Hand-over note: visit to a builder of machine-loading cells

The customer wants a three-axis gantry robot for material handling. It will lift parts between pallets and machines, now done with a hoist and two people. They expect to take 20 a year. It's a mid-priced product: they compare offers, but downtime costs them more than a small saving.

What it must do
- Carry 100 kg, gripper included.
- Travel at least 2.9 m by 3.0 m across the floor and 1.65 m vertically, with the tool face coming down to 850 mm above the floor or lower.
- Run at 1 m/s horizontally and 0.5 m/s vertically, over two shifts.
- Return to a taught point within 0.2 mm.

What it must fit
- Floor area 5.5 m by 6.7 m, and 6.0 m of clear height at any position.
- At most 2,200 kg without the gripper, because of the floor.
- The floor can be 10 mm out of level across the area. Drilling into it is allowed.
- Their grippers have an ISO 9409-1-125-6-M10 face, and need one signal cable and air at 6 bar.
- Supply is 400 V three-phase, with no more than 4.5 kW of drive motors in all. The control cabinet stands apart and is quoted separately.

Surroundings and safety
- Dry indoor hall, some dust, inside a fenced cell.
- Controlled stop to IEC 60204-1, category 1.
- The load must not drop if the mains fail. A fitter must be able to change the vertical drive without a crane holding the load.

Our side
We're a steel fabricator with a machine shop. Our longest machine bed takes 6 m. At this number nobody will pay for moulds or casting patterns.

---

**What the numbers ask for**

The payload is small beside what carries it. I estimate 109 kg for the vertical ram, 68 kg for the carriage with its drives and 380 kg for the bridge. Y therefore moves 68 + 109 + 100 = 277 kg, and X moves 657 kg. Z lifts 209 kg, or 2,050 N.

Three cases must size the structure: the carriage at mid-span, the ram fully down while the bridge accelerates, and a run into the end stops at full speed.

**Two portals and one bridge**

A bridge held at one end only would leave one side of the cell open. With the same beam and load, though, a cantilever sags 48/3 = 16 times as much as a beam held at both ends. So the bridge runs on two portals, 5,100 mm apart, with columns 3,900 mm apart in each.

The ram can hang between two bridge beams or beside one. Two beams remove the twist, but add a 5.3 m tube of about 160 kg to the X load. I take one beam, with the ram 250 mm from its middle. The price is a moment of 2,050 N × 0.25 m = 512 N m. Seven ribs, 15 mm thick and 540 mm apart, keep the beam's section square under it.

A telescopic ram would save headroom, but needs a second set of guides, with their play. The 6 m height allows a plain ram.

**Tubes chosen for stiffness**

Columns, runways and bridge are all 200 mm square tube with 5 mm walls, in S235. Leaving out the rounded corners, its second moment of area is (200⁴ − 190⁴)/12 = 24.7 million mm⁴. At mid-span the payload bends the bridge by 1,000 × 5,100³/(48 × 210,000 × 24.7 × 10⁶) = 0.53 mm. A 150 mm tube with the same wall would give 1.3 mm. Bending stress from the whole 277 kg is only about 14 MPa.

Walls of 10 mm would add some 630 kg over 23 m of tube and break the mass limit.

The ram is 120 mm square with 6 mm walls. Fully down, its face hangs 2,248 mm below the middle of the lower guide blocks. There, 100 N sideways bends it by 100 × 2,248³/(3 × 210,000 × 5.94 × 10⁶) = 0.30 mm. A 100 mm tube would give 0.54 mm.

**Straight rails on welded beams**

Welding pulls a beam out of line, and a 5 mm wall is a poor seat for a rail. Steel pads are therefore welded on with 5 mm of stock. The beam is stress-relieved and straightened to 2 mm, then the pads are milled and tapped. Each seat has a 3 mm shoulder. The 5.3 m bridge fits our 6 m bed in one piece.

Rails are size 30 on X, 25 on Y and 20 on Z. The offset ram loads the nearer Y rail with 2,050 × 320/140 + 334 = 5.0 kN, or 2.5 kN a block at rest. With the ram fully down, accelerating X at 2.9 m/s² adds about (100 × 2.18 + 109 × 0.84) × 2.9/(2 × 0.14) = 3,200 N a block, and Y at 3.4 m/s² another 1,700 N. The rating is 26.5 kN. The lower Z blocks take about (100 × 2.54 + 109 × 1.20) × (2.9 + 3.4)/(2 × 0.29) = 4.2 kN each, against 17.8 kN. The offset also lifts the other rail by 2.3 kN, so plain rollers on top wouldn't do; profile rails hold both ways.

**Driving both ends of the bridge**

One X motor with a cross shaft saves a drive. But a solid 40 mm shaft, 5.1 m long and held at its ends, whirls near 190 rpm, and the pinions turn at 450. Each end gets its own motor, and the controller keeps the two in step.

All axes use helical racks of module 2.

- **X and Y:** 1 kW motors, 2.1 N m, through 10:1 planetary reducers. A 20-tooth pinion travels 133.3 mm a turn, so 4,500 rpm gives 1.0 m/s. Each drive gives 950 N rated and 2,500 N peak. X has 1,900 N for 657 kg, or 2.9 m/s²; Y has 3.4 m/s², both before friction. With the carriage at one end, the nearer X drive moves about 420 kg and needs 1.2 kN in the ramp, above its rated force but under half its peak. Peak torque is 2,500 × 0.0212 = 53 N m, and the reducer is rated at 100.
- **Z:** 1.5 kW, 4.8 N m, 20:1. A 30-tooth pinion travels 200 mm a turn, so 3,000 rpm gives 0.5 m/s. Rated force is 2,800 N against 2,050 N of weight. Peak torque is 6,500 × 0.0318 = 207 N m, and the reducer is rated at 260.

A counterweight would ease the Z motor but load the bridge and Y drive with another hundred kilograms or so. I leave it out.

**A light box round the ram**

The saddle, two cheeks and web are 20 mm aluminium 6061 plate, closed by a 12 mm tie plate. In steel the cheeks alone would weigh about 37 kg instead of 13. The edges that locate the cheeks and web are milled, and the box is dowelled once square.

Z guide blocks stand 290 mm apart on steel seats in the cheeks. Each seat is ground to fit with the ram hanging plumb, and a screw through the tie plate presses each block against its shoulder. Fitting costs hours, but at 20 a year that's easier than holding the whole stack to guide tolerances.

**Stopping and holding**

Software limits act first, inductive switches 5 mm later, and hydraulic absorbers 100 mm past the X and Y strokes. A full-speed X impact carries ½ × 657 × 1² = 329 J, plus 5,000 N × 0.075 m = 375 J from the drives at peak force. X meets two absorbers, each rated at 750 J; with the carriage at one end, the nearer takes about 210 + 188 = 398 J. The stop bars, lowered ram and anchors have yet to be worked out for such a stop, at 704/0.075 = 9.4 kN or more. Z has polyurethane buffers.

The Z brake holds 10 × 20/0.0318 = 6.3 kN, three times the loaded ram. Before the motor comes off, a 16 mm ball lock pin goes through the tie plate into the ram, with the tool face at 1,450 or 2,450 mm. The load acts 18 mm from the plate and bends the pin to 2,050 × 18 × 32/(π × 16³) = 92 MPa. A 12 mm pin would reach about 220 MPa, close to the yield of its stainless steel.

For any other height, each robot comes with a set of adjustable steel props, rated at 10 kN, that reach from 0.5 to 2.7 m; hardwood blocks fill smaller gaps. A prop stands on the floor or a machine and holds the ram from below.

**Joints, feet and making**

At this volume everything we make starts as sawn stock, laser-cut or milled plate, or a turned blank. Cap and seat plates are faced from 20 to 17 mm after welding, then joined by ten M16 bolts and two dowels. The feet are 800 mm square, with M16 levelling screws, grout and four M20 anchors each. The two left plates sit off centre, and the left columns carry short side arms.

Guides, racks, reducers, motors, absorbers, chains, sensors and the oil pump are bought.

**Cables, air and oil**

Everything enters at a connector box on the rear left column. A rolling chain serves X. A standing chain lifts the lines from the bridge's low trays to the rolling Y chain. A slim chain takes signal and air down to the tool. A non-return valve in the tool socket keeps the gripper's air in; without it, the pressure would go with the supply. The gripper therefore stays under pressure when the air is shut off. Before anyone works on it, its part is set down and its hose uncoupled at the socket, which lets the air out. The pump feeds all twelve guide blocks and four felt pinions that oil the racks.

**Putting it up and servicing it**

The columns are levelled, grouted and anchored, then the runways bolted on. The end carriages go on their rails, and the bridge is lowered onto 2 mm shim packs that take out twist and the tilt that sag gives its ends. The carriage follows, built on the bench. The ram enters sideways, before the tie plate closes the box. Reducer plates slide in slots, so each mesh can be reset with a push screw.

**Check against the brief**

- Payload 100 kg: met by the drive, brake and guide figures above.
- Travel: met, 3,200 × 3,350 × 1,850 mm against 2,900 × 3,000 × 1,650. Lowest tool face 730 mm, against 850: met.
- Speeds: met at rated motor speed, with nothing above it.
- Return within 0.2 mm: in doubt, and to be tested. The racks are drawn with 0.16 mm of backlash, so X and Y together can differ by 0.16 × √2 = 0.23 mm between opposite approaches. The push screws must set the meshes closer, or each point be approached from one side. With the ram down I estimate first modes near 4.3 Hz along X and 5.7 Hz along Y, and about a second to settle. That comes from a slim, plain ram on open portals; ask the customer if the cycle allows it.
- Floor area: met, 4.90 × 6.03 m over the feet, of 5.5 × 6.7. Height: met, 5.36 m of 6.0 over the lifting eye with the ram raised as far as its buffers allow.
- Mass: met. The specified estimate is 1,655 kg; a sum piece by piece comes nearer 1,890 kg, against 2,200. Weigh the first one.
- Floor 10 mm out: met; the levelling screws have 22 mm left above their nuts.
- Tool face, signal and air: met, with six M10 on a 125 mm circle, one signal cable and a 6 bar hose.
- Supply: met, 3 × 1 + 1.5 = 4.5 kW at 400 V, with no reserve.
- Category 1 stop: to be tested with the cabinet. On a mains failure X needs an estimated 145 mm, so near the ends its absorbers will help.
- Load held without mains: missed. The Z brake holds the ram, and the non-return valve keeps the gripper's air in. But the customer's gripper valves must also stay in position without current. The offer makes this a condition, which the customer has still to confirm. Trapped air leaks away, so how long it keeps a part gripped has to be tested. Z drive change without a crane: missed in part. At the two pin heights the pin carries the load at 92 MPa, less than half its yield, once the ram is eased down through the 1 mm of play in its hole. A drop onto the pin must be worked out, and the pin has still to be tested. If the drive fails elsewhere and can't bring the ram to one of these heights, a prop can carry the 2,050 N almost five times over. This case stays missed until it's settled where a prop may bear on each gripper. The props add to the price, and aren't in the model.
- Two shifts in dust: to be tested. The racks run open and rely on oiling; the fence keeps out hands, not dust. Motor heating and the life of guides, racks and reducers must first be calculated from the customer's cycle.
- Price: not costed; it must be before the offer.

design.py (build123d, millimetres) builds the pieces and their assembly, and ends with product, the parts list, where each made piece names the folder of its shop programs. Its other words: bodies: what moves as one, the first standing still; joins: how the copies of a body hold; joints: a tree, each at 0 in the pose drawn; stops: copies that meet at the end of a range; loops: pins that close a linkage; couples: gears, screws, belts and cables; followers: pushed along until they touch; cables: drawn only; order: each copy with the way it comes from, and how far; show: about six seconds of the product at work; stands: false if it is held, hung or bolted down; mounted: what a wall, door or bench holds; carries: the load of its use; yearly: how many are made in a year; spec: the ratings, loads, sizes and flows of such a product; drives: what moves each axis; tools: tool points with their payload. Part 1 of 4:

FILE: design.py
"""Three-axis gantry robot for material handling: two portals, a bridge (X), a carriage (Y) and a ram (Z), all on servo racks."""
import math
from collections import defaultdict, namedtuple

from build123d import *


UP, DOWN, RIGHT, LEFT, BACK, FRONT = (0, 0, 1), (0, 0, -1), (1, 0, 0), (-1, 0, 0), (0, 1, 0), (0, -1, 0)
BOTH = (-1, 1)
LOW = (Align.CENTER, Align.CENTER, Align.MIN)


def row(pitch, count):
    return [(i - (count - 1) / 2) * pitch for i in range(count)]


def corners(dx, dy, z, x=0, y=0):
    return [(x + a * dx / 2, y + b * dy / 2, z) for a in BOTH for b in BOTH]


def ring(circle, count, z, start=0):
    turns = [math.radians(start + 360 * i / count) for i in range(count)]
    return [(circle / 2 * math.cos(t), circle / 2 * math.sin(t), z) for t in turns]


def at(origin, z_dir=UP, x_dir=None):
    return Plane(origin, x_dir or (BACK if z_dir in (LEFT, RIGHT) else RIGHT), z_dir).location


def spot(place, point):
    return tuple((place * Pos(*point)).position)


def heading(place, way=UP):
    return tuple(round(v, 6) + 0.0 for v in Vector(spot(place, way)) - place.position)


# ---------------------------------------------------------------- standard sizes
PITCH = {4: 0.7, 5: 0.8, 6: 1, 8: 1.25, 10: 1.5, 12: 1.75, 16: 2}
FINE_PITCH = {10: 1, 12: 1, 33: 1.5}
CLEARANCE = {4: 4.5, 5: 5.5, 6: 6.6, 8: 9, 10: 11, 12: 13.5, 16: 18}
COUNTERBORE = {5: (10, 8.4), 6: (11, 7), 8: (15, 9), 12: (20, 13)}  # diameter, depth
CAP_HEAD = {4: (7, 3), 5: (8.5, 4), 6: (10, 5), 8: (13, 6), 10: (16, 8), 12: (18, 10)}  # ISO 4762: head, key
BUTTON_HEAD = {5: (9.5, 3), 6: (10.5, 4), 8: (14, 5)}  # ISO 7380: head, key
SUNK_HEAD = {4: (8.96, 2.5), 6: (13.44, 4)}  # ISO 10642: head, key
HEX_HEAD = {10: (16, 6.4), 16: (24, 10)}  # ISO 4017: flats, height
WASHER = {8: (8.4, 16, 1.6), 16: (17, 30, 3)}  # ISO 7089: bore, outside, thickness
SPRING_PIN = {6: (1.2, 1.3, 0.72), 8: (1.5, 1.8, 0.96), 12: (2.5, 2.2, 1.44)}  # ISO 8752: wall, taper, slot
# A line of a hole table. kind: plain, clear, tap, fine (tapped), blind (tapped), pin (reamed, blind), relief (plain, blind), cbore, csink
Holes = namedtuple("Holes", "kind size face points depth")

Guide = namedtuple("Guide", "width height waist length pitch count screw hole head sink top gap block_w block_l steel_l along across thread deep")
X_GUIDE = Guide(28, 26, 20.5, 4060, 80, 50, 8, 9, 14, 12, 45, 6, 60, 97.4, 70, 40, 40, 8, 10)  # profile rail 30
Y_GUIDE = Guide(23, 22, 16.6, 4120, 60, 68, 6, 7, 11, 9, 40, 5.5, 48, 84, 58, 35, 35, 6, 8)  # profile rail 25
Z_GUIDE = Guide(20, 17.5, 14.6, 2370, 60, 40, 5, 6, 9.5, 8.5, 30, 4.6, 44, 77.5, 50.5, 36, 32, 5, 6)  # profile rail 20
FOOT_CHAMFER = 1  # of rails and racks, where they meet a shoulder
NIPPLE_D, NIPPLE_L = 8, 10  # each block's oil fitting, on the end toward its fellow
TAPE_T, TAPE_LAP = 0.5, 1.5  # steel tape over the screws of the rails that face upward


def nipple_tip(guide):
    """From the block's middle, and above the rail's seat."""
    return guide.block_l / 2 + NIPPLE_L, (guide.height + guide.top) / 2


MODULE, PRESSURE, BACKLASH = 2, 20, 0.16  # helical racks and pinions
TOOTH_PITCH, FELT_TEETH, PINION_FACE = 20 / 3, 18, 26
PINION_SHRINK = 0.03  # the pinions are shrunk on, and the keys only back the fit
HELIX = math.acos(MODULE * math.pi / TOOTH_PITCH)
FLANK = math.atan(math.tan(math.radians(PRESSURE)) / math.cos(HELIX))
RACK_H, RACK_BACK, RACK_HOLE_Y = 24, 22, 14  # back and holes from the pitch line
Rack = namedtuple("Rack", "piece length screws dowels")
RACK, SHORT_RACK = Rack("Rack", 1000, row(125, 8), row(750, 2)), Rack("Short rack", 200, row(125, 2), row(60, 2))


def pitch_radius(teeth):
    return teeth * TOOTH_PITCH / math.tau


def rack_row(count):
    return [(RACK, x) for x in row(RACK.length, count)]


Motor = namedtuple("Motor", "frame pilot circle screw flange shield stator brake encoder shaft shaft_l rotor")
MOTOR_80 = Motor(80, 70, 90, 6, 8, 14, 54, 26, 24, 19, 30, 44)
MOTOR_100 = Motor(100, 95, 115, 8, 10, 26, 96, 40, 26, 19, 38, 54)  # 1.5 kW with brake
Reducer = namedtuple("Reducer", "flange flange_t pilot pilot_l circle screw body housing ring ratios adapter shaft reach bearing key teeth hub motor")
REDUCER_90 = Reducer(116, 10, 80, 10, 100, 6, 84, 46, 66, (10,), 42, 22, 44, (30, 55, 13), (6, 6, 25), 20, 36, MOTOR_80)
REDUCER_115 = Reducer(150, 12, 110, 14, 130, 8, 110, 52, 90, (5, 4), 50, 32, 67, (40, 80, 18), (10, 8, 32), 30, 52, MOTOR_100)
XY_PINION_R, Z_PINION_R, FELT_R = map(pitch_radius, (REDUCER_90.teeth, REDUCER_115.teeth, FELT_TEETH))
STAGE_L, PLANET_PIN, CLAMP_HUB, CLAMP_SCREW = 34, 10, 36, (6, 15)  # inside the reducers
SOCKET_D, SOCKET_L, PLUG_GAP, PLUG_L = 17, 14, 5, 45  # M17 x 1 motor connectors
PINION_WASHER_D, PINION_WASHER_T = 44, 4  # a second hold on the pinion that bears the ram
BUFFER_D, BUFFER_H, BUFFER_STUD = 40, 30, 23  # on Z
DAMPER_D, DAMPER_L, DAMPER_STROKE, DAMPER_NOSE = 33, 150, 75, 40  # shock absorbers on X and Y; NOSE: from the middle of their block
DAMPER_ROD, DAMPER_PISTON, DAMPER_SEAL, DAMPER_CAP, DAMPER_NUT = 10, (20, 10), 20, (25, 15), (41, 8)
SWITCH_L, SWITCH_GAP, AXLE_L = 80, 2, 80  # limit switch and felt pinion axle
SENSOR_W, SENSOR_H, SENSOR_T, SENSOR_PITCH, SENSOR_TOP = 32, 44, 16, 20, 7

Chain = namedtuple("Chain", "pitch height width cheek hinges hole_x hole_y end_l")  # hinges: how many make the half turn
WIDE_CHAIN = Chain(80, 60, 90, 10, 5, 55, 20, 75)
SLIM_CHAIN = Chain(60, 40, 55, 8, 4, 42, 10, 55)
CHAIN_FLOOR, LANE = 6, 13


def chain_rise(chain):
    return chain.pitch / math.tan(math.pi / 2 / chain.hinges)


# ---------------------------------------------------------------- frame
BEAM, BEAM_WALL = 200, 5  # columns, runways and bridge
HALF = BEAM / 2
RUNWAY_L, SPAN, COLUMN_X, RUNWAY_TOP, PLATE_T = 4200, 5100, 1950, 2590, 20
FACING = 3  # milled off the frame's joint faces after welding
HEAD_T = PLATE_T - FACING
CAP_Z = RUNWAY_TOP - BEAM - 2 * HEAD_T
BRIDGE_X, CARRIAGE_Y, RAM_X, FLANGE_Z = -1200, 4000, 250, 1450
STROKES = (-500, 2700), (-3125, 225), (-720, 1130)  # X, Y and Z at work
OVERRUNS, TRIP = (100, 100, 50), 5  # from a stroke's end to its shock absorber or buffer, and to its limit switch
X_RANGE, Y_RANGE, Z_RANGE = ((low - over - give, high + over + give) for (low, high), over, give in zip(STROKES, OVERRUNS, (DAMPER_STROKE, DAMPER_STROKE, 0)))

# Each foot is set on its levelling screws over steel packers, grouted solid underneath, and then drawn down by its anchors
FOOT_L, FOOT_W, FOOT_OFFSET = 800, 800, (200, 130)  # OFFSET: the left columns from the middles of their plates
ANCHOR_PITCH, LEVELLING_CIRCLE, LEVELLING_TURN, LEVELLING_L = 300, 350, 18, 50  # close round the column, beside its gussets
FOOT_HOLES, OFFSET_FOOT_HOLES = ([Holes("plain", 24, UP, corners(ANCHOR_PITCH, ANCHOR_PITCH, PLATE_T, x, y), PLATE_T),  # for the floor's M20 anchors
                                  Holes("tap", 16, UP, [(x + a, y + b, z) for a, b, z in ring(LEVELLING_CIRCLE, 4, PLATE_T, LEVELLING_TURN)], PLATE_T),
                                  Holes("tap", 8, UP, [(0, FOOT_W / 2 - 50, PLATE_T)], PLATE_T)]  # for the hall's earth strap
                                 for x, y in ((0, 0), FOOT_OFFSET))
GUSSET_H, GUSSET_FOOT, GUSSET_TOP, GUSSET_T = 500, 85, 25, 10
BRACE, BRACE_WALL, BRACE_REACH = 80, 4, 370
BRACE_L = BRACE_REACH * math.sqrt(2) - BRACE
BRACE_HOLES = [Holes("plain", 6, BACK, [(0, BRACE / 2, 0)], BRACE_WALL)]  # vent
HEAD_L, HEAD_W = 640, 300  # cap and seat plates
HEAD_X = (RUNWAY_L - HEAD_L) / 2
HEAD_BOLT_Y, HEAD_BOLT_L = 125, 90
HEAD_BOLTS = [(x, s * HEAD_BOLT_Y, HEAD_T) for x in (-295, -125, 0, 125, 295) for s in BOTH]
HEAD_DOWELS = [(-s * 210, s * HEAD_BOLT_Y, HEAD_T) for s in BOTH]
HEAD_HOLES = [Holes("clear", 16, UP, HEAD_BOLTS, HEAD_T), Holes("plain", 12, UP, HEAD_DOWELS, HEAD_T)]
COLUMN_WINDOW, SEAT_WINDOW = (160, 160), (560, 150)  # for the inner welds

ARM_Z, ARM_L, ARM_W, ARM_H, ARM_WALL = 2165, 400, 80, 120, 3
ARM_PLATE, ARM_CAP = (170, 210, 10), (90, 130, 5)
ARM_SCREWS = [(x, y) for x in row(60, 3) for y in row(170, 2)]
ARM_PLATE_HOLES = [Holes("clear", 10, UP, [(x, y, ARM_PLATE[2]) for x, y in ARM_SCREWS + [(0, 0)]], ARM_PLATE[2])]
NUT_PLATE_HOLES = [Holes("tap", 10, UP, [(x, y, ARM_PLATE[2]) for x, y in ARM_SCREWS], ARM_PLATE[2])]  # inside each column
NUT_PLATE_WINDOW = (110, 120)
COLUMN_HOLES = [Holes("clear", 10, FRONT, [(x, -HALF, ARM_Z + z) for x, z in ARM_SCREWS], BEAM_WALL)]
BASE_BOX, BASE_BOX_Z, BASE_BOX_EARS = (80, 260, 170), 1500, (50, 284)  # the base's connector
CLAMP_Z, CLAMP_PITCH, EAR_T = 2160, 64, 4
FEED_COLUMN_HOLES = COLUMN_HOLES + [Holes("tap", 5, BACK, [(x, HALF, BASE_BOX_Z + z) for x, z, _ in corners(*BASE_BOX_EARS, 0)]
                                          + [(x, HALF, CLAMP_Z) for x in row(CLAMP_PITCH, 2)], BEAM_WALL)]

DIAPHRAGM, DIAPHRAGM_T, COVER_PITCH = BEAM - 2 * BEAM_WALL - 0.4, 6, 130
DIAPHRAGM_HOLES = [Holes("plain", 120, UP, [(0, 0, DIAPHRAGM_T)], DIAPHRAGM_T), Holes("tap", 6, UP, corners(COVER_PITCH, COVER_PITCH, DIAPHRAGM_T), DIAPHRAGM_T)]
END_PLATE_T, END_PLATE_RISE, COVER_T, COVER_RISE = 8, 55, 6, 8
END_PLATE_HOLES, COVER_HOLES = ([Holes("csink", 6, UP, corners(COVER_PITCH, COVER_PITCH, t), t)] for t in (END_PLATE_T, COVER_T))
STRIP_L, STRIP_H, STRIP_T, STRIP_DROP = 460, 66, 5, 18  # DROP: its middle under the beam's top
STRIP_SCREWS = corners(STRIP_L - 50, 22, STRIP_T, y=-11)
STRIP_HOLES = [Holes("clear", 5, UP, STRIP_SCREWS, STRIP_T)]
X_STRIPS, Y_STRIPS = (-1600, 1675), (920, SPAN - 920)
SPARE_HOLES = {6: [(x, -27) for x in row(420, 6)] + [(0, -88), (-130, -174), (675, -174)], 10: [(-995, -30), (-995, -60)]}  # in the front runway's face
FLAG_L, FLAG_W, FLAG_T, FLAG_SCREWS = 200, 16, 8, row(160, 2)  # a flag keeps its switch tripped to the end of the range
X_TRIPS, Y_TRIPS, Z_TRIPS = ([end + s * (TRIP + FLAG_L / 2) for s, end in zip(BOTH, stroke)] for stroke in STROKES)  # switch over the flag's middle
FLAG_HOLES = [Holes("csink", 4, UP, [(x, 0, FLAG_T) for x in FLAG_SCREWS], FLAG_T)]

# Pads lie along x. Each beam is welded, stress-relieved and straightened to 2 mm; then the stock comes off its pads, and their seats are cut.
# seats: (from y, to y), with the shoulder at the second. groove: (from x, to x), across the pad, where the seats begin.
Pad = namedtuple("Pad", "x0 x1 y0 y1 seat seats holes groove", defaults=[None])
SEAT, Y_SEAT, SHOULDER_H, PAD_STOCK = 12, 17, 3, 5


def rail_pad_sizes(guide, width, seat):
    count = guide.count // 2  # two lengths to a rail
    end, screws = guide.pitch * count / 2, Holes("tap", guide.screw, UP, [(x, 0, seat) for x in row(guide.pitch, count)], seat)
    return Pad(-end, end, -width / 2, width / 2, seat, [(-width / 2, guide.width / 2)], [screws])


def rack_pad_holes(racks, x=0, y=0):
    return [Holes("tap", 6, UP, [(x + middle + d, y + RACK_HOLE_Y, SEAT) for rack, middle in racks for d in rack.screws], SEAT),
            Holes("plain", 6, UP, [(x + middle + d, y + RACK_HOLE_Y, SEAT) for rack, middle in racks for d in rack.dowels], SEAT)]


X_RAIL_PAD, Y_RAIL_PAD = rail_pad_sizes(X_GUIDE, 40, SEAT), rail_pad_sizes(Y_GUIDE, 30, Y_SEAT)
RACK_PAD = Pad(-RACK.length, RACK.length, -4, 26, SEAT, [(-4, RACK_BACK)], rack_pad_holes(rack_row(2)))
STOP_W, STOP_L, STOP_H, STOP_REACH, RAIL_GAUGE = 60, 180, 40, 155, 140  # REACH: from the beam's middle out over the shock absorbers' lane
STOP_DOWEL_Y = row(40, 2)
STOP_PAD_T, Y_STOP_PAD = 15, (-530, STOP_W / 2, 30)  # Y: from, to, width, about its screw
STOP_BAR_HOLES, X_STOP_PAD_HOLES = ([Holes(kind, 12, UP, [(x, 0, t) for x in row(RAIL_GAUGE, 2)], t), Holes("plain", 8, UP, [(RAIL_GAUGE / 2, y, t) for y in STOP_DOWEL_Y], t)]
                                    for kind, t in (("cbore", STOP_H), ("tap", STOP_PAD_T)))
Y_STOP_PAD_HOLES = [Holes("tap", 12, UP, [(0, 0, STOP_PAD_T)], STOP_PAD_T), Holes("plain", 8, UP, [(x, 0, STOP_PAD_T) for x in STOP_DOWEL_Y], STOP_PAD_T)]

TRAY_L, SHORT_TRAY_L, TRAY_W, TRAY_H, TRAY_T = 1900, 830, 106, 32, 2
TRAY_SEATS, SHORT_TRAY_SEATS = row(850, 3), row(600, 2)
TRAY_HOLES, SHORT_TRAY_HOLES = ([Holes("plain", 7.5, UP, [(x, s * WIDE_CHAIN.hole_y, TRAY_T) for x in xs for s in BOTH], TRAY_T)] for xs in (TRAY_SEATS, SHORT_TRAY_SEATS))
X_CHAIN_Y, Y_CHAIN_X = 225, -165  # from the middle of the rear runway and of the bridge
X_TRAYS, Y_TRAYS, LOW_TRAYS, SHORT_TRAY_Y = (-750, 1150), (2755, 4120), (2100, 4000), 735  # middles
BRACKET_W, BRACKET_T, BRACKET_TIP = 60, 10, 45
BRACKET_HOLES = [Holes("tap", 6, UP, [(0, s * WIDE_CHAIN.hole_y, 0) for s in BOTH], BRACKET_T)]

# ---------------------------------------------------------------- drive mounts: x along the rack, +y toward it, about the pinion
Mount = namedtuple("Mount", "length width thick along across")
MOUNT_90, MOUNT_115 = Mount(140, 116, 12, 116, 92), Mount(190, 150, 15, 160, 116)
MESH_TRAVEL, DRIVE_WINDOW = 4.5, 122
REDUCER_PLATE_HOLES = [Holes("tap", 6, UP, ring(REDUCER_90.circle, 4, MOUNT_90.thick), MOUNT_90.thick),
                       Holes("tap", 8, UP, corners(MOUNT_90.along, MOUNT_90.across, MOUNT_90.thick), MOUNT_90.thick)]
Z_REDUCER_PLATE_HOLES = [Holes("tap", 8, UP, ring(REDUCER_115.circle, 4, MOUNT_115.thick), MOUNT_115.thick)]
PUSH_L, PUSH_W, PUSH_GAP, PUSH_SCREWS = 46, 14, 12, row(28, 2)
PUSH_BLOCK_HOLES = [Holes("tap", 6, UP, [(x, 0, PUSH_W / 2) for x in PUSH_SCREWS], PUSH_W), Holes("tap", 6, FRONT, [(0, -PUSH_W / 2, 0)], PUSH_W)]
FELT_LEADS = {"X": -93, "Y": 155, "Z": 118}  # each felt pinion along the rack; it lifts out through a window with its holder
FELT_WINDOW, HOLDER_L, HOLDER_W, HOLDER_T, HOLDER_SCREWS = 45, 78, 22, 6, row(62, 2)
FELT_HOLDER_HOLES = [Holes("clear", 6, UP, [(0, y, HOLDER_T) for y in HOLDER_SCREWS], HOLDER_T), Holes("fine", 10, UP, [(0, 0, HOLDER_T)], HOLDER_T)]
BUMP_L, BUMP_W, BUMP_H, BUMP_ALONG, BUMP_ACROSS = 50, 60, 50, 32, 46  # buffer block: the shock absorber lies along its z
BUMP_LANE, BUMP_SOLID = 140, DAMPER_NOSE + DAMPER_CAP[1]  # from the beam's middle; from the block's middle to the cap, pushed home
BUFFER_BLOCK_HOLES = [Holes("fine", DAMPER_D, UP, [(0, 0, BUMP_L / 2)], BUMP_L),
                      Holes("blind", 6, BACK, [(x, BUMP_H / 2, z) for x, z, _ in corners(BUMP_ACROSS, BUMP_ALONG, 0)], 15),
                      Holes("relief", 6, BACK, [(x, BUMP_H / 2, 0) for x in row(BUMP_ACROSS, 2)], 16)]
METER_W, METER_T, METER_PITCH, OIL_HOLE = 30, 20, 24, 9  # oil metering blocks, and the holes that their lines pass


def push_offset(mount):
    return -mount.width / 2 - PUSH_GAP - PUSH_W / 2


# ---------------------------------------------------------------- bridge: x from its middle, y from the front runway's middle
X_RAIL_Y, X_PINION, X_BLOCKS, X_SWITCH, X_PUSH, X_METER = -64, (256, 30), (-100, 300), (156, -26), -36, (180, 112)
X_FELT = (X_PINION[0] + FELT_LEADS["X"], X_PINION[1] + XY_PINION_R - FELT_R)
TRUCK_Z = RUNWAY_TOP + SEAT + X_GUIDE.top  # underside of the end carriages
TRUCK_TOP = TRUCK_Z + PLATE_T
TRUCK_X, TRUCK_Y, TRUCK_EAR = (-140, 340), (-104, 128), (60, 66)  # an ear at each end carries a buffer block
X_BUMPS = [x - s * TRUCK_EAR[0] / 2 for s, x in zip(BOTH, TRUCK_X)]
# The bridge stands on its milled lugs alone. The shims are picked with the carriage at mid-span, so that the sag puts no roll into the X blocks
SHIM, SHIM_T, LUG_PROUD = 35, 2, 2
BRIDGE_Z = TRUCK_TOP + SHIM_T + LUG_PROUD
BRIDGE_TOP, BRIDGE_L = BRIDGE_Z + BEAM, SPAN + BEAM
# Ribs keep the bridge's section square under the ram's moment. They are cut to the measured bore and pushed in along its floor, to lie between the rails' screws
RIB_PLAY, RIB_T, RIB_R, RIB_WINDOW, RIB_NOTCH = 1.5, 15, 10, 140, (50, 8)  # NOTCH: for the tube's seam and the rack's taps
RIB, RIB_YS = BEAM - 2 * BEAM_WALL - RIB_PLAY, [SPAN / 2 + y for y in row(9 * Y_GUIDE.pitch, 7)]
# Six plug welds hold each rib; they fill these holes, and are ground flush before the pads go on
RIB_WELD_D, RIB_WELD_SIDE = 13, 100
RIB_WELD_HOLES = [Holes("plain", RIB_WELD_D, face, [(x, y, z) for y in RIB_YS for x in row(RAIL_GAUGE, 2)], BEAM_WALL) for face, z in ((UP, 0), (DOWN, -BEAM))]
RIB_WELD_HOLES += [Holes("plain", RIB_WELD_D, LEFT, [(-HALF, y, z - HALF) for y in RIB_YS for z in row(RIB_WELD_SIDE, 2)], BEAM_WALL)]
X_STOP = BRIDGE_X + X_RANGE[1] + X_BUMPS[1] + BUMP_SOLID + STOP_W / 2
LUG_W, LUG_T, LUG_SCREWS = 40, 25 - FACING, row(124, 2)
LUG_X = HALF + LUG_W / 2
LUG_HOLES = [Holes("clear", 12, UP, [(x, 0, LUG_T) for x in LUG_SCREWS], LUG_T), Holes("plain", 12, UP, [(0, 0, LUG_T)], LUG_T)]
APRON_H, APRON_T, APRON_SCREWS, X_SENSOR = 50, 6, (-40, 100, 240), (206, -20)
APRON_HOLES = [Holes("csink", 6, UP, [(x, PLATE_T / 2, APRON_T) for x in APRON_SCREWS], APRON_T),
               Holes("tap", 4, UP, [(X_SENSOR[0] + x, X_SENSOR[1], APRON_T) for x in row(SENSOR_PITCH, 2)], APRON_T)]
TOW_T, TOW_R = 8, 12  # thickness and inner bend radius of the chain brackets
X_TOW_X, X_TOW_Y, X_TOW_W = -15, (108, X_CHAIN_Y + 40), 44  # X chain bracket
X_TOW_SCREWS = [(X_TOW_X + x, 118) for x in row(24, 2)]
X_TOW_HOLES = [Holes("clear", 6, UP, [(x, y, TOW_T) for x, y in X_TOW_SCREWS], TOW_T),
               Holes("tap", 6, UP, [(X_TOW_X, X_CHAIN_Y + s * WIDE_CHAIN.hole_y, TOW_T) for s in BOTH], TOW_T)]
TRUCK_BLOCK_SCREWS = [p for x in X_BLOCKS for p in corners(X_GUIDE.along, X_GUIDE.across, PLATE_T, x, X_RAIL_Y)]
TRUCK_SLOTS = corners(MOUNT_90.along, MOUNT_90.across, 0, *X_PINION)
TRUCK_HOLES = [Holes("cbore", 8, UP, TRUCK_BLOCK_SCREWS, PLATE_T),
               Holes("cbore", 6, UP, [(X_PINION[0] + X_PUSH + x, X_PINION[1] + push_offset(MOUNT_90), PLATE_T) for x in PUSH_SCREWS]
                     + [p for x in X_BUMPS for p in corners(BUMP_ALONG, BUMP_ACROSS, PLATE_T, x, BUMP_LANE)], PLATE_T),
               Holes("plain", 6, UP, [(x, BUMP_LANE + y, PLATE_T) for x in X_BUMPS for y in row(BUMP_ACROSS, 2)], PLATE_T),
               Holes("tap", 12, UP, [(s * LUG_X, y, PLATE_T) for s in BOTH for y in LUG_SCREWS], PLATE_T),
               Holes("plain", 12, UP, [(s * LUG_X, 0, PLATE_T) for s in BOTH], PLATE_T),
               Holes("tap", 6, UP, [(x, y, PLATE_T) for x, y in X_TOW_SCREWS] + [(X_FELT[0], X_FELT[1] + y, PLATE_T) for y in HOLDER_SCREWS]
                     + [(X_METER[0] + x, X_METER[1], PLATE_T) for x in row(METER_PITCH, 2)], PLATE_T),
               Holes("fine", 12, UP, [(*X_SWITCH, PLATE_T)], PLATE_T),
               Holes("blind", 6, FRONT, [(x, TRUCK_Y[0], PLATE_T / 2) for x in APRON_SCREWS], 12)]
X_TRAY_Z = TRUCK_TOP + TOW_T - chain_rise(WIDE_CHAIN)  # the trays' floors
LOW_TRAY_Z, Y_TRAY_Z = BRIDGE_Z + 23, BRIDGE_Z + 120
# The standing chain loops up at the bridge's front end, in a lane outside the carriage's way.
FEED_X, FEED_START, FEED_SLOPES = -275, (225, BRIDGE_Z + 328), [90, 60, 25] + [-11] * 20
FEED_FOOT_Z, FEED_FOOT_W, FEED_FOOT_H, FEED_FOOT_DROP = FEED_START[1] - WIDE_CHAIN.hole_x, 100, 40, 100
FEED_FOOT_HOLES = [Holes("tap", 6, UP, [(s * WIDE_CHAIN.hole_y, 0, BRACKET_T) for s in BOTH], BRACKET_T)]
JUNCTION, JUNCTION_EARS, GLANDS, GLAND_Z, GLAND_L = (120, 80, 40), 96, row(18, 4), 22, 12
RING_W, RING_H, RING_BAND, RING_GAP, RING_PITCH = 80, 70, 20, 30, 16  # cable rings
RING_Y = 210
BRIDGE_RINGS = [(x, RING_Y) for x in row(120, 2)]
BRIDGE_BOX_Y, PUMP_Y, PUMP_EARS, FITTINGS_Z = 620, 920, 112, BRIDGE_Z + 130


def feed_pins():
    """The place of each link of the standing chain, and of its far end."""
    pins = [at((FEED_X, *FEED_START), DOWN, BACK) * Rot(0, FEED_SLOPES[0], 0)]
    for before, slope in zip(FEED_SLOPES, FEED_SLOPES[1:] + FEED_SLOPES[-1:]):
        pins.append(pins[-1] * Pos(WIDE_CHAIN.pitch, 0, 0) * Rot(0, slope - before, 0))
    return pins


# ---------------------------------------------------------------- carriage: x from the bridge's middle, y from the ram's
SADDLE_Z = BRIDGE_TOP + Y_SEAT + Y_GUIDE.top
DECK_Z = SADDLE_Z + PLATE_T
SADDLE_X, SADDLE_L, SADDLE_WAIST, FORK_W, NOTCH_X, NOTCH_W = (-110, 325), 420, (175, 235), 286, 180, 206
Y_PINION_X, Y_BLOCKS, Y_SWITCH_X, Y_SWITCHES, Y_BUMPS = -22, row(310, 2), -28, row(388, 2), row(360, 2)
Y_FELT, Y_RACK_SHIFT = (Y_PINION_X + XY_PINION_R - FELT_R, -FELT_LEADS["Y"]), -40  # the rack runs further toward the felt pinion
Y_STOP = CARRIAGE_Y + Y_RANGE[1] + Y_BUMPS[1] + BUMP_SOLID + STOP_W / 2 - SPAN / 2  # from the middle of the span
RAM, RAM_WALL = 120, 6
# The Z blocks stand on steel seats in grooves of the cheeks. Each seat's back and edge are ground to what is measured with the ram hung plumb,
# and a screw in the tie plate presses each block against the seat's shoulder.
Z_SEAT_L, Z_SEAT_Y, Z_SEAT_T, Z_SEAT_H = 350, (-21, 28), 6, 10  # Y: about the rail, toward the shoulder
Z_GROOVE_X, Z_GROOVE_DEPTH = (RAM_X - Z_SEAT_Y[1], RAM_X - Z_SEAT_Y[0] + 1), 3
Z_CLAMP_Y, Z_CLAMP_L = 93, 80
CHEEK_IN = RAM / 2 + SEAT + Z_GUIDE.top + Z_SEAT_T - Z_GROOVE_DEPTH
CHEEK_MID, CHEEK_OUT = CHEEK_IN + PLATE_T / 2, CHEEK_IN + PLATE_T
CHEEK_H, CHEEK_HEEL, CHEEK_KNEE = 360, 70, 100
CHEEK_OUTLINE = [(SADDLE_X[0], 0), (SADDLE_X[1], 0), (SADDLE_X[1], CHEEK_H), (CHEEK_KNEE, CHEEK_H), (SADDLE_X[0], CHEEK_HEEL)]
CHEEK_SCREWS, TIE_SCREWS, TIE_T = (-90, -20, 50, 120, 200, 300), (40, 140, 240, 340), 12
WEB_X, WEB_H, WEB_WINDOW, WEB_SCREWS, WEB_FOOT_SCREWS = 90, 330, (110, 150), (25, 55, 85, 235, 270, 305), row(45, 4)  # closes the box round the ram
CHEEK_DOWELS, WEB_DOWELS, DOWEL_DEPTH = (-55, 280), (120, 200), 22
Y_METER_H, Y_OIL_Y, Z_METER_H, Z_OIL_H = 60, 88, 290, (100, 250)  # metering blocks on web and tie plate, and the holes to the guide blocks
Y_METER_X, Z_OIL_Y = WEB_X - (PLATE_T + METER_T) / 2, RAM / 2 + SEAT + nipple_tip(Z_GUIDE)[1]
WEB_HOLES = [Holes("blind", 8, FRONT, [(y, 0, PLATE_T / 2) for y in WEB_FOOT_SCREWS], 17),
             Holes("tap", 6, DOWN, [(0, Y_METER_H + h, 0) for h in row(METER_PITCH, 2)], PLATE_T),
             *[Holes(kind, 8, (s, 0, 0), [(s * CHEEK_IN, h, PLATE_T / 2) for h in heights], depth)
               for s in BOTH for kind, heights, depth in (("blind", WEB_SCREWS, 17), ("relief", WEB_DOWELS, DOWEL_DEPTH))]]
Z_BLOCKS, Z_RACK_X, Z_SWITCHES, Z_SWITCH_H = [Z_SEAT_L / 2 + h for h in row(290, 2)], -48, row(84, 2), 180
Z_SEAT_HOLES = [Holes("clear", 6, UP, [p for h in Z_BLOCKS for p in corners(Z_GUIDE.along, Z_GUIDE.across, Z_SEAT_T, h - Z_SEAT_L / 2)], Z_SEAT_T)]
Z_PINION = (RAM_X + Z_RACK_X - Z_PINION_R, CHEEK_H / 2)
Z_FELT = (RAM_X + Z_RACK_X - FELT_R, Z_PINION[1] + FELT_LEADS["Z"])
CARRIAGE_BOX, CARRIAGE_RING = (110, 150), (290, 144)
ANGLE, ANGLE_T, ANGLE_L, ANGLE_X, ANGLE_HOLE, ANGLE_SCREWS = 40, 4, 40, 126, 26, row(20, 2)  # Y sensor bracket
SENSOR_BRACKET_HOLES = [Holes("clear", 6, DOWN, [(x, ANGLE_HOLE, 0) for x in ANGLE_SCREWS], ANGLE_T),
                        Holes("tap", 4, FRONT, [(x, 0, ANGLE_HOLE) for x in row(SENSOR_PITCH, 2)], ANGLE_T)]
Y_TOW_X, Y_TOW_SHELF, Y_TOW_FOOT, Y_TOW_SCREWS = (-210, -30), 62, 10, [(-88, 30), (-48, 30)]  # Y chain bracket
Y_TOW_H = Y_TRAY_Z + chain_rise(WIDE_CHAIN) - DECK_Z
Y_TOW_HOLE = 38
Y_TOW_HOLES = [Holes("clear", 6, FRONT, [(x, 0, z) for x, z in Y_TOW_SCREWS], TOW_T),
               Holes("tap", 6, UP, [(Y_CHAIN_X + s * WIDE_CHAIN.hole_y, Y_TOW_HOLE, Y_TOW_H) for s in BOTH], TOW_T)]
SADDLE_BLOCK_SCREWS = [p for x in row(RAIL_GAUGE, 2) for y in Y_BLOCKS for p in corners(Y_GUIDE.across, Y_GUIDE.along, PLATE_T, x, y)]
SADDLE_CHEEK_SCREWS = [(x, s * CHEEK_MID, 0) for s in BOTH for x in CHEEK_SCREWS]
SADDLE_WEB_SCREWS = [(WEB_X, y, 0) for y in WEB_FOOT_SCREWS]
SADDLE_DOWELS = [(x, s * CHEEK_MID, PLATE_T) for s in BOTH for x in CHEEK_DOWELS]
SADDLE_SLOTS = corners(MOUNT_90.across, MOUNT_90.along, 0, Y_PINION_X)
SADDLE_HOLES = [Holes("cbore", 6, UP, SADDLE_BLOCK_SCREWS + [(Y_PINION_X + push_offset(MOUNT_90), y, PLATE_T) for y in PUSH_SCREWS]
                      + [p for y in Y_BUMPS for p in corners(BUMP_ACROSS, BUMP_ALONG, PLATE_T, BUMP_LANE, y)], PLATE_T),
                Holes("plain", 6, UP, [(BUMP_LANE + x, y, PLATE_T) for y in Y_BUMPS for x in row(BUMP_ACROSS, 2)], PLATE_T),
                Holes("plain", 8, UP, SADDLE_DOWELS, PLATE_T),
                Holes("plain", OIL_HOLE, UP, corners(RAIL_GAUGE, 2 * Y_OIL_Y, PLATE_T), PLATE_T),
                Holes("tap", 8, UP, [(RAM_X, s * CHEEK_MID, PLATE_T) for s in BOTH], PLATE_T),
                Holes("tap", 6, UP, [(ANGLE_X + ANGLE_HOLE, y, PLATE_T) for y in ANGLE_SCREWS] + [(Y_FELT[0] + x, Y_FELT[1], PLATE_T) for x in HOLDER_SCREWS], PLATE_T),
                Holes("fine", 12, UP, [(Y_SWITCH_X, y, PLATE_T) for y in Y_SWITCHES], PLATE_T),
                Holes("cbore", 8, DOWN, SADDLE_CHEEK_SCREWS + SADDLE_WEB_SCREWS, PLATE_T)]
# A cheek lies with its face toward the front upward.
CHEEK_BLOCK_SCREWS = [p[:2] for h in Z_BLOCKS for p in corners(Z_GUIDE.across, Z_GUIDE.along, 0, RAM_X, h)]
CHEEK_EDGE_HOLES = [Holes("blind", 8, FRONT, [(x, 0, PLATE_T / 2) for x in CHEEK_SCREWS], 17),
                    Holes("blind", 8, RIGHT, [(SADDLE_X[1], h, PLATE_T / 2) for h in TIE_SCREWS], 17),
                    Holes("blind", 8, BACK, [(RAM_X, CHEEK_H, PLATE_T / 2)], BUFFER_STUD + 3),
                    Holes("relief", CLEARANCE[8], FRONT, [(RAM_X, 0, PLATE_T / 2)], BUFFER_STUD + 3 - PLATE_T),
                    Holes("relief", 8, FRONT, [(x, 0, PLATE_T / 2) for x in CHEEK_DOWELS], DOWEL_DEPTH)]
CHEEK_DOWEL_HOLES = Holes("plain", 8, UP, [(WEB_X, h, PLATE_T) for h in WEB_DOWELS], PLATE_T)
FRONT_CHEEK_HOLES = [Holes("cbore", 5, UP, [(x, h, PLATE_T) for x, h in CHEEK_BLOCK_SCREWS], PLATE_T),
                     Holes("cbore", 8, UP, [(WEB_X, h, PLATE_T) for h in WEB_SCREWS], PLATE_T),
                     Holes("tap", 5, UP, [(x, h + d, PLATE_T) for (x, h), pitch in ((CARRIAGE_BOX, JUNCTION_EARS), (CARRIAGE_RING, RING_PITCH)) for d in row(pitch, 2)], PLATE_T),
                     Holes("plain", OIL_HOLE, UP, [(Y_METER_X, Y_METER_H + METER_PITCH / 2, PLATE_T)], PLATE_T),
                     CHEEK_DOWEL_HOLES, *CHEEK_EDGE_HOLES]
Z_PINION_WINDOW = 84
REAR_CHEEK_HOLES = [Holes("cbore", 5, DOWN, [(x, h, 0) for x, h in CHEEK_BLOCK_SCREWS], PLATE_T),
                    Holes("cbore", 8, DOWN, [(WEB_X, h, 0) for h in WEB_SCREWS], PLATE_T),
                    Holes("tap", 8, UP, corners(MOUNT_115.across, MOUNT_115.along, PLATE_T, *Z_PINION), PLATE_T),
                    Holes("tap", 6, UP, [(x, h, PLATE_T) for x, h in Y_TOW_SCREWS] + [(Z_FELT[0] + x, Z_FELT[1], PLATE_T) for x in HOLDER_SCREWS], PLATE_T),
                    Holes("cbore", 6, UP, [(Z_PINION[0] + push_offset(MOUNT_115), Z_PINION[1] + d, PLATE_T) for d in PUSH_SCREWS], PLATE_T),
                    CHEEK_DOWEL_HOLES, *CHEEK_EDGE_HOLES]
POST_L, POST_W, POST_Z, POST_AT, GUIDE_SCREWS = 60, 50, (-35, 20), 54, (15, 45)  # Z chain post; AT: the chain's screws above the saddle
POST_SCREWS = [(y, -23) for y in row(30, 2)]
POST_X = SADDLE_X[1] + TIE_T
# Before the Z motor comes off, a ball lock pin goes through the tie plate into the ram, at Z = LOCK_STATIONS. In use it is parked in the post.
LOCK_D, LOCK_HOLE, LOCK_AT, LOCK_STATIONS, LOCK_PARK = 16, 16.1, (38, 110), (0, 1000), (POST_L / 2, POST_W / 2, 3)
TIE_HOLES = [Holes("clear", 8, UP, [(s * CHEEK_MID, h, TIE_T) for s in BOTH for h in TIE_SCREWS], TIE_T),
             Holes("fine", 12, UP, [(y, Z_SWITCH_H, TIE_T) for y in Z_SWITCHES], TIE_T),
             Holes("tap", 6, UP, [(y, POST_AT + z, TIE_T) for y, z in POST_SCREWS] + [(0, Z_METER_H + h, TIE_T) for h in row(METER_PITCH, 2)], TIE_T),
             Holes("tap", 10, UP, [(s * Z_CLAMP_Y, h, TIE_T) for s in BOTH for h in Z_BLOCKS], TIE_T),
             Holes("plain", OIL_HOLE, UP, [(s * Z_OIL_Y, h, TIE_T) for s in BOTH for h in Z_OIL_H], TIE_T),
             Holes("plain", LOCK_HOLE, UP, [(*LOCK_AT, TIE_T)], TIE_T)]
POST_HOLES = [Holes("clear", 6, RIGHT, [(POST_L, y, z) for y, z in POST_SCREWS], POST_L),
              Holes("blind", 6, RIGHT, [(POST_L, s * SLIM_CHAIN.hole_y, 0) for s in BOTH], 13),
              Holes("blind", 6, DOWN, [(x, 0, POST_Z[0]) for x in GUIDE_SCREWS], 13),
              Holes("plain", LOCK_HOLE, BACK, [LOCK_PARK], POST_W)]
GUIDE_L, GUIDE_W = 280, 90
GUIDE_WINDOWS = [(POST_L + 22, 0, 30, 40), (POST_L + 171, 0, 66, 63)]  # for the cables and the long leg: x, y, length, width
GUIDE_HOLES = [Holes("clear", 6, UP, [(x, 0, TOW_T) for x in GUIDE_SCREWS], TOW_T)]
TROUGH_L, TROUGH_W, TROUGH_H, TROUGH_T, TROUGH_X = 400, 72, 40, 3, POST_L + 208  # stands on the guide and backs the long leg; X: its outside

# ---------------------------------------------------------------- ram: about its own axis, z from the tool face
FLANGE_D, FLANGE_BACK_D, FLANGE_T, FLANGE_STEP, FLANGE_BORE = 160, 180, 30, 15, 40
FLANGE_RECESS, FLANGE_RECESS_H, FLANGE_CIRCLE, FLANGE_CHAMFER = 80, 8, 125, 1  # ISO 9409-1-125-6-M10
FLANGE_HOLES = [Holes("blind", 10, DOWN, ring(FLANGE_CIRCLE, 6, 0, 30), 16), Holes("pin", 10, DOWN, ring(FLANGE_CIRCLE, 1, 0), 12)]
RAM_TOP = DECK_Z + CHEEK_H + BUFFER_H - Z_RANGE[0] - FLANGE_Z
RAM_CAP, RAM_CAP_T, RAM_EAR_W, RAM_EARS = 132, 20, 60, 2 * CHEEK_MID + BUFFER_D
Z_STOP_L, Z_STOP_W, Z_STOP_H, Z_STOP_SCREWS, Z_STOP_HEEL = 40, 60, 60, row(20, 2), 15  # HEEL: the pad's end, which backs the stop
Z_STOP_HOLES = [Holes("cbore", 8, UP, [(x, 0, Z_STOP_H) for x in Z_STOP_SCREWS], Z_STOP_H)]
Z_STOP_AT = SADDLE_Z - BUFFER_H - Z_RANGE[1] - FLANGE_Z - Z_STOP_L / 2
Z_STOP_GROOVE = (Z_STOP_AT - Z_STOP_L / 2, Z_STOP_AT + Z_STOP_L / 2 + 1)  # the room is on the unloaded side
Z_RAIL_TOP = RAM_TOP - 8  # clears the head plate's weld
Z_RAIL_MID = Z_RAIL_TOP - Z_GUIDE.length / 2
Z_RACK_SPARE = 50  # rack left under the pinion when the rising ram touches its buffers
Z_RACK_MID = DECK_Z + Z_PINION[1] - Z_RANGE[1] - FLANGE_Z - Z_RACK_SPARE + RACK.length
Z_RACKS = rack_row(2) + [(SHORT_RACK, RACK.length + SHORT_RACK.length / 2)]
Z_RAIL_PAD = Pad(Z_STOP_GROOVE[0] - Z_STOP_HEEL, Z_RAIL_TOP, -15, 15, SEAT, [(-15, Z_GUIDE.width / 2)],
                 [Holes("tap", Z_GUIDE.screw, UP, [(Z_RAIL_MID + x, 0, SEAT) for x in row(Z_GUIDE.pitch, Z_GUIDE.count)], SEAT),
                  Holes("tap", 8, UP, [(Z_STOP_AT + x, 0, SEAT) for x in Z_STOP_SCREWS], SEAT)], Z_STOP_GROOVE)
# The rack and the rear rail share a pad, which is welded along both edges on the tube's flat
Z_RACK_PAD = Z_RAIL_PAD._replace(y0=-44, y1=16, seats=[(-44, Z_RACK_X + RACK_BACK), (-12, Z_GUIDE.width / 2)],
                                 holes=Z_RAIL_PAD.holes + rack_pad_holes(Z_RACKS, Z_RACK_MID, Z_RACK_X))
Z_FLAGS = [(y, DECK_Z + Z_SWITCH_H - end - FLANGE_Z) for y, end in zip(Z_SWITCHES, Z_TRIPS)]
Z_TOW_Z, Z_TOW_W, Z_TOW_H, Z_TOW_HOLE, TOOL_SOCKET_X, TOOL_SOCKET_PITCH = 70, 50, 55, 38, 120, 36  # Z chain arm
Z_TOW_L = POST_X + POST_L + chain_rise(SLIM_CHAIN) - RAM_X - RAM / 2
Z_TOW_HOLES = [Holes("tap", 6, RIGHT, [(Z_TOW_L, s * SLIM_CHAIN.hole_y, Z_TOW_HOLE) for s in BOTH], TOW_T),
               Holes("tap", 6, DOWN, [(TOOL_SOCKET_X + x, 0, 0) for x in row(TOOL_SOCKET_PITCH, 2)], TOW_T)]
RAM_HOLES = [Holes("tap", 4, RIGHT, [(RAM / 2, y, z + d) for y, z in Z_FLAGS for d in FLAG_SCREWS], RAM_WALL),
             Holes("plain", CLEARANCE[LOCK_D], RIGHT, [(RAM / 2, LOCK_AT[0], DECK_Z + LOCK_AT[1] - z - FLANGE_Z) for z in LOCK_STATIONS], RAM_WALL)]
RAM_CAP_HOLES = [Holes("tap", 12, UP, [(0, 0, RAM_CAP_T)], RAM_CAP_T)]  # lifting eye

# Beams have their top face at z = 0. A line is where a rail or a rack's pitch line runs on its tube.
X_RAIL_LINE, X_RACK_LINE = at((0, X_RAIL_Y, 0)), at((0, X_PINION[1] + XY_PINION_R, 0))
Y_RAIL_LINES = [at((s * RAIL_GAUGE / 2, SPAN / 2, 0), UP, (0, s, 0)) for s in BOTH]
Y_RACK_LINE = at((Y_PINION_X + XY_PINION_R, SPAN / 2 + Y_RACK_SHIFT, 0), UP, FRONT)
Z_RAIL_LINES = [at((0, s * RAM / 2, 0), (0, s, 0), UP) for s in BOTH]
Z_RACK_LINE = at((Z_RACK_X, RAM / 2, Z_RACK_MID), BACK, UP)


def pad_places(sizes, lines, count):
    return [line * Pos(x, 0, 0) for line in lines for x in row(sizes.x1 - sizes.x0, count)]


def pad_runouts(sizes, lines, count, wall):
    """Drills and taps go on through the tube's wall."""
    return [Holes(h.kind, h.size, heading(p), [spot(p, (x, y, 0)) for x, y, _ in h.points], wall) for p in pad_places(sizes, lines, count) for h in sizes.holes]


RUNWAY_RUNOUTS = pad_runouts(X_RAIL_PAD, [X_RAIL_LINE], 2, BEAM_WALL) + pad_runouts(RACK_PAD, [X_RACK_LINE], 2, BEAM_WALL)
BRIDGE_RUNOUTS = pad_runouts(Y_RAIL_PAD, Y_RAIL_LINES, 2, BEAM_WALL) + pad_runouts(RACK_PAD, [Y_RACK_LINE], 2, BEAM_WALL)
RAM_RUNOUTS = pad_runouts(Z_RAIL_PAD, Z_RAIL_LINES[:1], 1, RAM_WALL) + pad_runouts(Z_RACK_PAD, Z_RAIL_LINES[1:], 1, RAM_WALL)
X_FLAGS = [BRIDGE_X + end + X_SWITCH[0] for end in X_TRIPS]  # on the front and on the rear runway
Y_FLAGS = [CARRIAGE_Y + end + y for end, y in zip(Y_TRIPS, Y_SWITCHES)]
FRONT_RUNWAY_HOLES, REAR_RUNWAY_HOLES = ([Holes("tap", 4, UP, [(flag + x, X_SWITCH[1], 0) for x in FLAG_SCREWS], BEAM_WALL)] for flag in X_FLAGS)
FRONT_RUNWAY_HOLES += [Holes("tap", 5, FRONT, [(m + x, -HALF, h - STRIP_DROP) for m in X_STRIPS for x, h, _ in STRIP_SCREWS], BEAM_WALL)]
FRONT_RUNWAY_HOLES += [Holes("plain", size, FRONT, [(x, -HALF, z) for x, z in places], BEAM_WALL) for size, places in SPARE_HOLES.items()]
BRIDGE_HOLES = [Holes("tap", 4, UP, [(Y_SWITCH_X, flag + y, 0) for flag in Y_FLAGS for y in FLAG_SCREWS], BEAM_WALL),
                Holes("tap", 5, RIGHT, [(HALF, m + y, h - STRIP_DROP) for m in Y_STRIPS for y, h, _ in STRIP_SCREWS], BEAM_WALL),
                Holes("tap", 5, DOWN, [(x, y + d, -BEAM) for x, y in BRIDGE_RINGS for d in row(RING_PITCH, 2)], BEAM_WALL),
                Holes("tap", 5, LEFT, [(-HALF, BRIDGE_BOX_Y, FITTINGS_Z - BRIDGE_TOP + d) for d in row(JUNCTION_EARS, 2)]
                      + [(-HALF, PUMP_Y + d, FITTINGS_Z - BRIDGE_TOP) for d in row(PUMP_EARS, 2)], BEAM_WALL)]


# ================================================================ features
def cut_holes(table):
    for kind, size, face, points, depth in table:
        with Locations(*[Plane(p, z_dir=face) for p in points]):
            if kind == "cbore":
                CounterBoreHole(CLEARANCE[size] / 2, COUNTERBORE[size][0] / 2, COUNTERBORE[size][1], depth)
            elif kind == "csink":
                CounterSinkHole(CLEARANCE[size] / 2, SUNK_HEAD[size][0] / 2, depth, 90)
            else:
                Hole((CLEARANCE[size] if kind == "clear" else size) / 2, depth)
            if kind == "blind":
                Hole(tap_drill(size) / 2, depth + 3 * PITCH[size])
            if kind in ("pin", "relief"):
                with Locations(at((0, 0, -depth), DOWN)):  # the drill's point
                    Cone(size / 2, 0, 0.3 * size, align=LOW, mode=Mode.SUBTRACT)


def tap_drill(size):
    return round(size - PITCH[size], 1)


def block(xs, ys, zs, mode=Mode.ADD):
    """A box; each size is (from, to), or a width about 0."""
    spans = [s if isinstance(s, (tuple, list)) else (-s / 2, s / 2) for s in (xs, ys, zs)]
    with Locations(tuple(sum(s) / 2 for s in spans)):
        Box(*(abs(b - a) for a, b in spans), mode=mode)


def disc(d, z0, z1, mode=Mode.ADD):
    with Locations((0, 0, z0)):
        Cylinder(d / 2, z1 - z0, align=LOW, mode=mode)


def boss(d, length, way, points, mode=Mode.ADD):
    with Locations(*[Plane(p, z_dir=way) for p in points]):
        Cylinder(d / 2, length, align=LOW, mode=mode)


def hexagon(flats, z):
    with BuildSketch(Plane.XY.offset(z)) as sketch:
        RegularPolygon(flats / 2, 6, major_radius=False)
    return sketch.sketch


def tube(width, height, wall, plane, length, holes=()):
    with BuildPart() as part:
        with BuildSketch(plane):
            RectangleRounded(width, height, 2 * wall)
            RectangleRounded(width - 2 * wall, height - 2 * wall, wall, mode=Mode.SUBTRACT)
        extrude(amount=length)
        cut_holes(holes)
    return part.part


def plate(length, width, thick, radius, holes=(), middle=(0, 0), windows=()):
    with BuildPart() as part:
        with BuildSketch():
            with Locations(middle):
                RectangleRounded(length, width, radius)
            for x, y, window_l, window_w in windows:
                with Locations((x, y)):
                    RectangleRounded(window_l, window_w, radius, mode=Mode.SUBTRACT)
        extrude(amount=thick)
        cut_holes(holes)
    return part.part

def bar(xs, ys, zs, holes):
    with BuildPart() as part:
        block(xs, ys, zs)
        cut_holes(holes)
    return part.part


def pad(sizes):
    top, start = sizes.seat + SHOULDER_H, sizes.groove[0] if sizes.groove else sizes.x0
    with BuildPart() as part:
        block((sizes.x0, sizes.x1), (sizes.y0, sizes.y1), (0, top))
        for seat in sizes.seats:
            block((start, sizes.x1), seat, (sizes.seat, top), Mode.SUBTRACT)
        if sizes.groove:
            block(sizes.groove, (sizes.y0, sizes.y1), (sizes.seat, top), Mode.SUBTRACT)
        cut_holes(sizes.holes)
    return part.part


# ================================================================ made pieces: frame
def make_foot_plate():
    return plate(FOOT_L, FOOT_W, PLATE_T, 10, FOOT_HOLES, windows=[(0, 0, *COLUMN_WINDOW)])


def make_offset_foot_plate():
    return plate(FOOT_L, FOOT_W, PLATE_T, 10, OFFSET_FOOT_HOLES, windows=[(*FOOT_OFFSET, *COLUMN_WINDOW)])


def make_column_tube():
    return tube(BEAM, BEAM, BEAM_WALL, Plane.XY.offset(PLATE_T), CAP_Z - PLATE_T, COLUMN_HOLES)


def make_feed_column_tube():
    return tube(BEAM, BEAM, BEAM_WALL, Plane.XY.offset(PLATE_T), CAP_Z - PLATE_T, FEED_COLUMN_HOLES)


def make_foot_gusset():
    with BuildPart() as gusset:
        with BuildSketch():
            Polygon((0, 0), (GUSSET_FOOT, 0), (GUSSET_TOP, GUSSET_H), (0, GUSSET_H), align=None)
            Polygon((0, 0), (GUSSET_T, 0), (0, GUSSET_T), align=None, mode=Mode.SUBTRACT)  # clears the column's weld
        extrude(amount=GUSSET_T)
    return gusset.part


def make_knee_brace():
    with BuildPart() as brace:
        add(tube(BRACE, BRACE, BRACE_WALL, Plane.YZ.offset(-BRACE_L), 2 * BRACE_L, BRACE_HOLES))
        with BuildSketch():
            Polygon((-BRACE_L / 2 - BRACE, -BRACE), (BRACE_L / 2 + BRACE, -BRACE), (0, BRACE_L / 2), align=None)
        extrude(amount=BRACE, both=True, mode=Mode.INTERSECT)
    return brace.part


def make_cap_plate():
    return plate(HEAD_L, HEAD_W, HEAD_T, 10, HEAD_HOLES, windows=[(COLUMN_X - HEAD_X, 0, *COLUMN_WINDOW)])


def make_seat_plate():
    return plate(HEAD_L, HEAD_W, HEAD_T, 10, HEAD_HOLES, windows=[(0, 0, *SEAT_WINDOW)])


def make_side_arm_plate():
    return plate(*ARM_PLATE, 5, ARM_PLATE_HOLES)


def make_column_nut_plate():
    return plate(*ARM_PLATE, 5, NUT_PLATE_HOLES, windows=[(0, 0, *NUT_PLATE_WINDOW)])


def make_side_arm_tube():
    return tube(ARM_W, ARM_H, ARM_WALL, Plane.XY, ARM_L)


def make_side_arm_cap():
    return plate(*ARM_CAP, 8)


def make_front_runway_tube():
    return tube(BEAM, BEAM, BEAM_WALL, Plane((-RUNWAY_L / 2, 0, -HALF), BACK, RIGHT), RUNWAY_L, FRONT_RUNWAY_HOLES + RUNWAY_RUNOUTS)


def make_rear_runway_tube():
    return tube(BEAM, BEAM, BEAM_WALL, Plane((-RUNWAY_L / 2, 0, -HALF), BACK, RIGHT), RUNWAY_L, REAR_RUNWAY_HOLES + RUNWAY_RUNOUTS)


def make_beam_diaphragm():
    return plate(DIAPHRAGM, DIAPHRAGM, DIAPHRAGM_T, BEAM_WALL + 1, DIAPHRAGM_HOLES)


def make_runway_end_plate():
    return plate(BEAM, BEAM + END_PLATE_RISE, END_PLATE_T, 4, END_PLATE_HOLES, (0, END_PLATE_RISE / 2))


def make_x_rail_pad():
    return pad(X_RAIL_PAD)


def make_rack_pad():
    return pad(RACK_PAD)


def make_x_stop_pad():
    return bar(STOP_L, STOP_W, (0, STOP_PAD_T), X_STOP_PAD_HOLES)


def make_stop_bar():
    return bar((-STOP_L / 2, STOP_REACH), STOP_W, (0, STOP_H), STOP_BAR_HOLES)


def make_reference_strip():
    return plate(STRIP_L, STRIP_H, STRIP_T, 2, STRIP_HOLES)


def make_limit_flag():
    return bar(FLAG_L, FLAG_W, (0, FLAG_T), FLAG_HOLES)


def make_runway_tray_bracket():
    return bar(BRACKET_W, (HALF - X_CHAIN_Y, BRACKET_TIP), (-BRACKET_T, 0), BRACKET_HOLES)


def tray(length, holes, width=TRAY_W, height=TRAY_H, thick=TRAY_T):
    with BuildPart() as part:
        with BuildSketch(Plane.YZ):
            with Locations((0, height)):
                RectangleRounded(width, 2 * height, 2 * thick)
                RectangleRounded(width - 2 * thick, 2 * (height - thick), thick, mode=Mode.SUBTRACT)
                Rectangle(2 * width, 2 * height, align=LOW[1:], mode=Mode.SUBTRACT)
        extrude(amount=length / 2, both=True)
        cut_holes(holes)
    return part.part


def make_cable_tray():
    return tray(TRAY_L, TRAY_HOLES)


def make_short_cable_tray():
    return tray(SHORT_TRAY_L, SHORT_TRAY_HOLES)


# ================================================================ made pieces: bridge and drives
def make_end_carriage():
    with BuildPart() as truck:
        with BuildSketch() as outline:
            with Locations((sum(TRUCK_X) / 2, sum(TRUCK_Y) / 2)):
                Rectangle(TRUCK_X[1] - TRUCK_X[0], TRUCK_Y[1] - TRUCK_Y[0])
            with Locations([(x, BUMP_LANE) for x in X_BUMPS]):
                Rectangle(*TRUCK_EAR)
            fillet(outline.vertices(), 6)
            with Locations(X_FELT):
                Circle(FELT_WINDOW / 2, mode=Mode.SUBTRACT)
            with Locations(X_PINION):
                SlotCenterToCenter(MESH_TRAVEL, DRIVE_WINDOW, 90, mode=Mode.SUBTRACT)
            with Locations(TRUCK_SLOTS):
                SlotCenterToCenter(MESH_TRAVEL, CLEARANCE[8], 90, mode=Mode.SUBTRACT)
        extrude(amount=PLATE_T)
        cut_holes(TRUCK_HOLES)
    return truck.part


def make_apron():
    return plate(TRUCK_X[1] - TRUCK_X[0], APRON_H, APRON_T, 3, APRON_HOLES, (sum(TRUCK_X) / 2, PLATE_T - APRON_H / 2))


def make_buffer_block():
    return bar(BUMP_W, BUMP_H, BUMP_L, BUFFER_BLOCK_HOLES)


def make_felt_holder():
    return bar(HOLDER_W, HOLDER_L, (0, HOLDER_T), FELT_HOLDER_HOLES)


def make_push_block():
    return bar(PUSH_L, PUSH_W, PUSH_W, PUSH_BLOCK_HOLES)


def make_reducer_plate():
    with BuildPart() as mount:
        with BuildSketch():
            RectangleRounded(MOUNT_90.length, MOUNT_90.width, 6)
            Circle(REDUCER_90.pilot / 2, mode=Mode.SUBTRACT)
        extrude(amount=MOUNT_90.thick)
        cut_holes(REDUCER_PLATE_HOLES)
    return mount.part


def make_z_reducer_plate():
    with BuildPart() as mount:
        with BuildSketch():
            RectangleRounded(MOUNT_115.length, MOUNT_115.width, 6)
            Circle(REDUCER_115.pilot / 2, mode=Mode.SUBTRACT)
            with GridLocations(MOUNT_115.along, MOUNT_115.across, 2, 2):
                SlotCenterToCenter(MESH_TRAVEL, CLEARANCE[8], 90, mode=Mode.SUBTRACT)
        extrude(amount=MOUNT_115.thick)
        cut_holes(Z_REDUCER_PLATE_HOLES)
    return mount.part


def make_pinion_retainer():
    with BuildPart() as retainer:
        disc(PINION_WASHER_D, 0, PINION_WASHER_T)
        Hole(CLEARANCE[8] / 2)
    return retainer.part


def make_bridge_tube():
    return tube(BEAM, BEAM, BEAM_WALL, Plane((0, -HALF, -HALF), RIGHT, BACK), BRIDGE_L, BRIDGE_HOLES + BRIDGE_RUNOUTS + RIB_WELD_HOLES)


def make_bridge_rib():
    width, depth = RIB_NOTCH
    with BuildPart() as rib:
        with BuildSketch():
            RectangleRounded(RIB, RIB, RIB_R)
            Circle(RIB_WINDOW / 2, mode=Mode.SUBTRACT)
            with Locations((0, RIB / 2)):
                SlotOverall(width, 2 * depth, mode=Mode.SUBTRACT)
        extrude(amount=RIB_T)
    return rib.part


def make_bridge_lug():
    return bar(BEAM, LUG_W, (0, LUG_T), LUG_HOLES)


def make_bridge_cover():
    return plate(BEAM, BEAM + COVER_RISE - 1, COVER_T, 8, COVER_HOLES, (0, (COVER_RISE + 1) / 2))
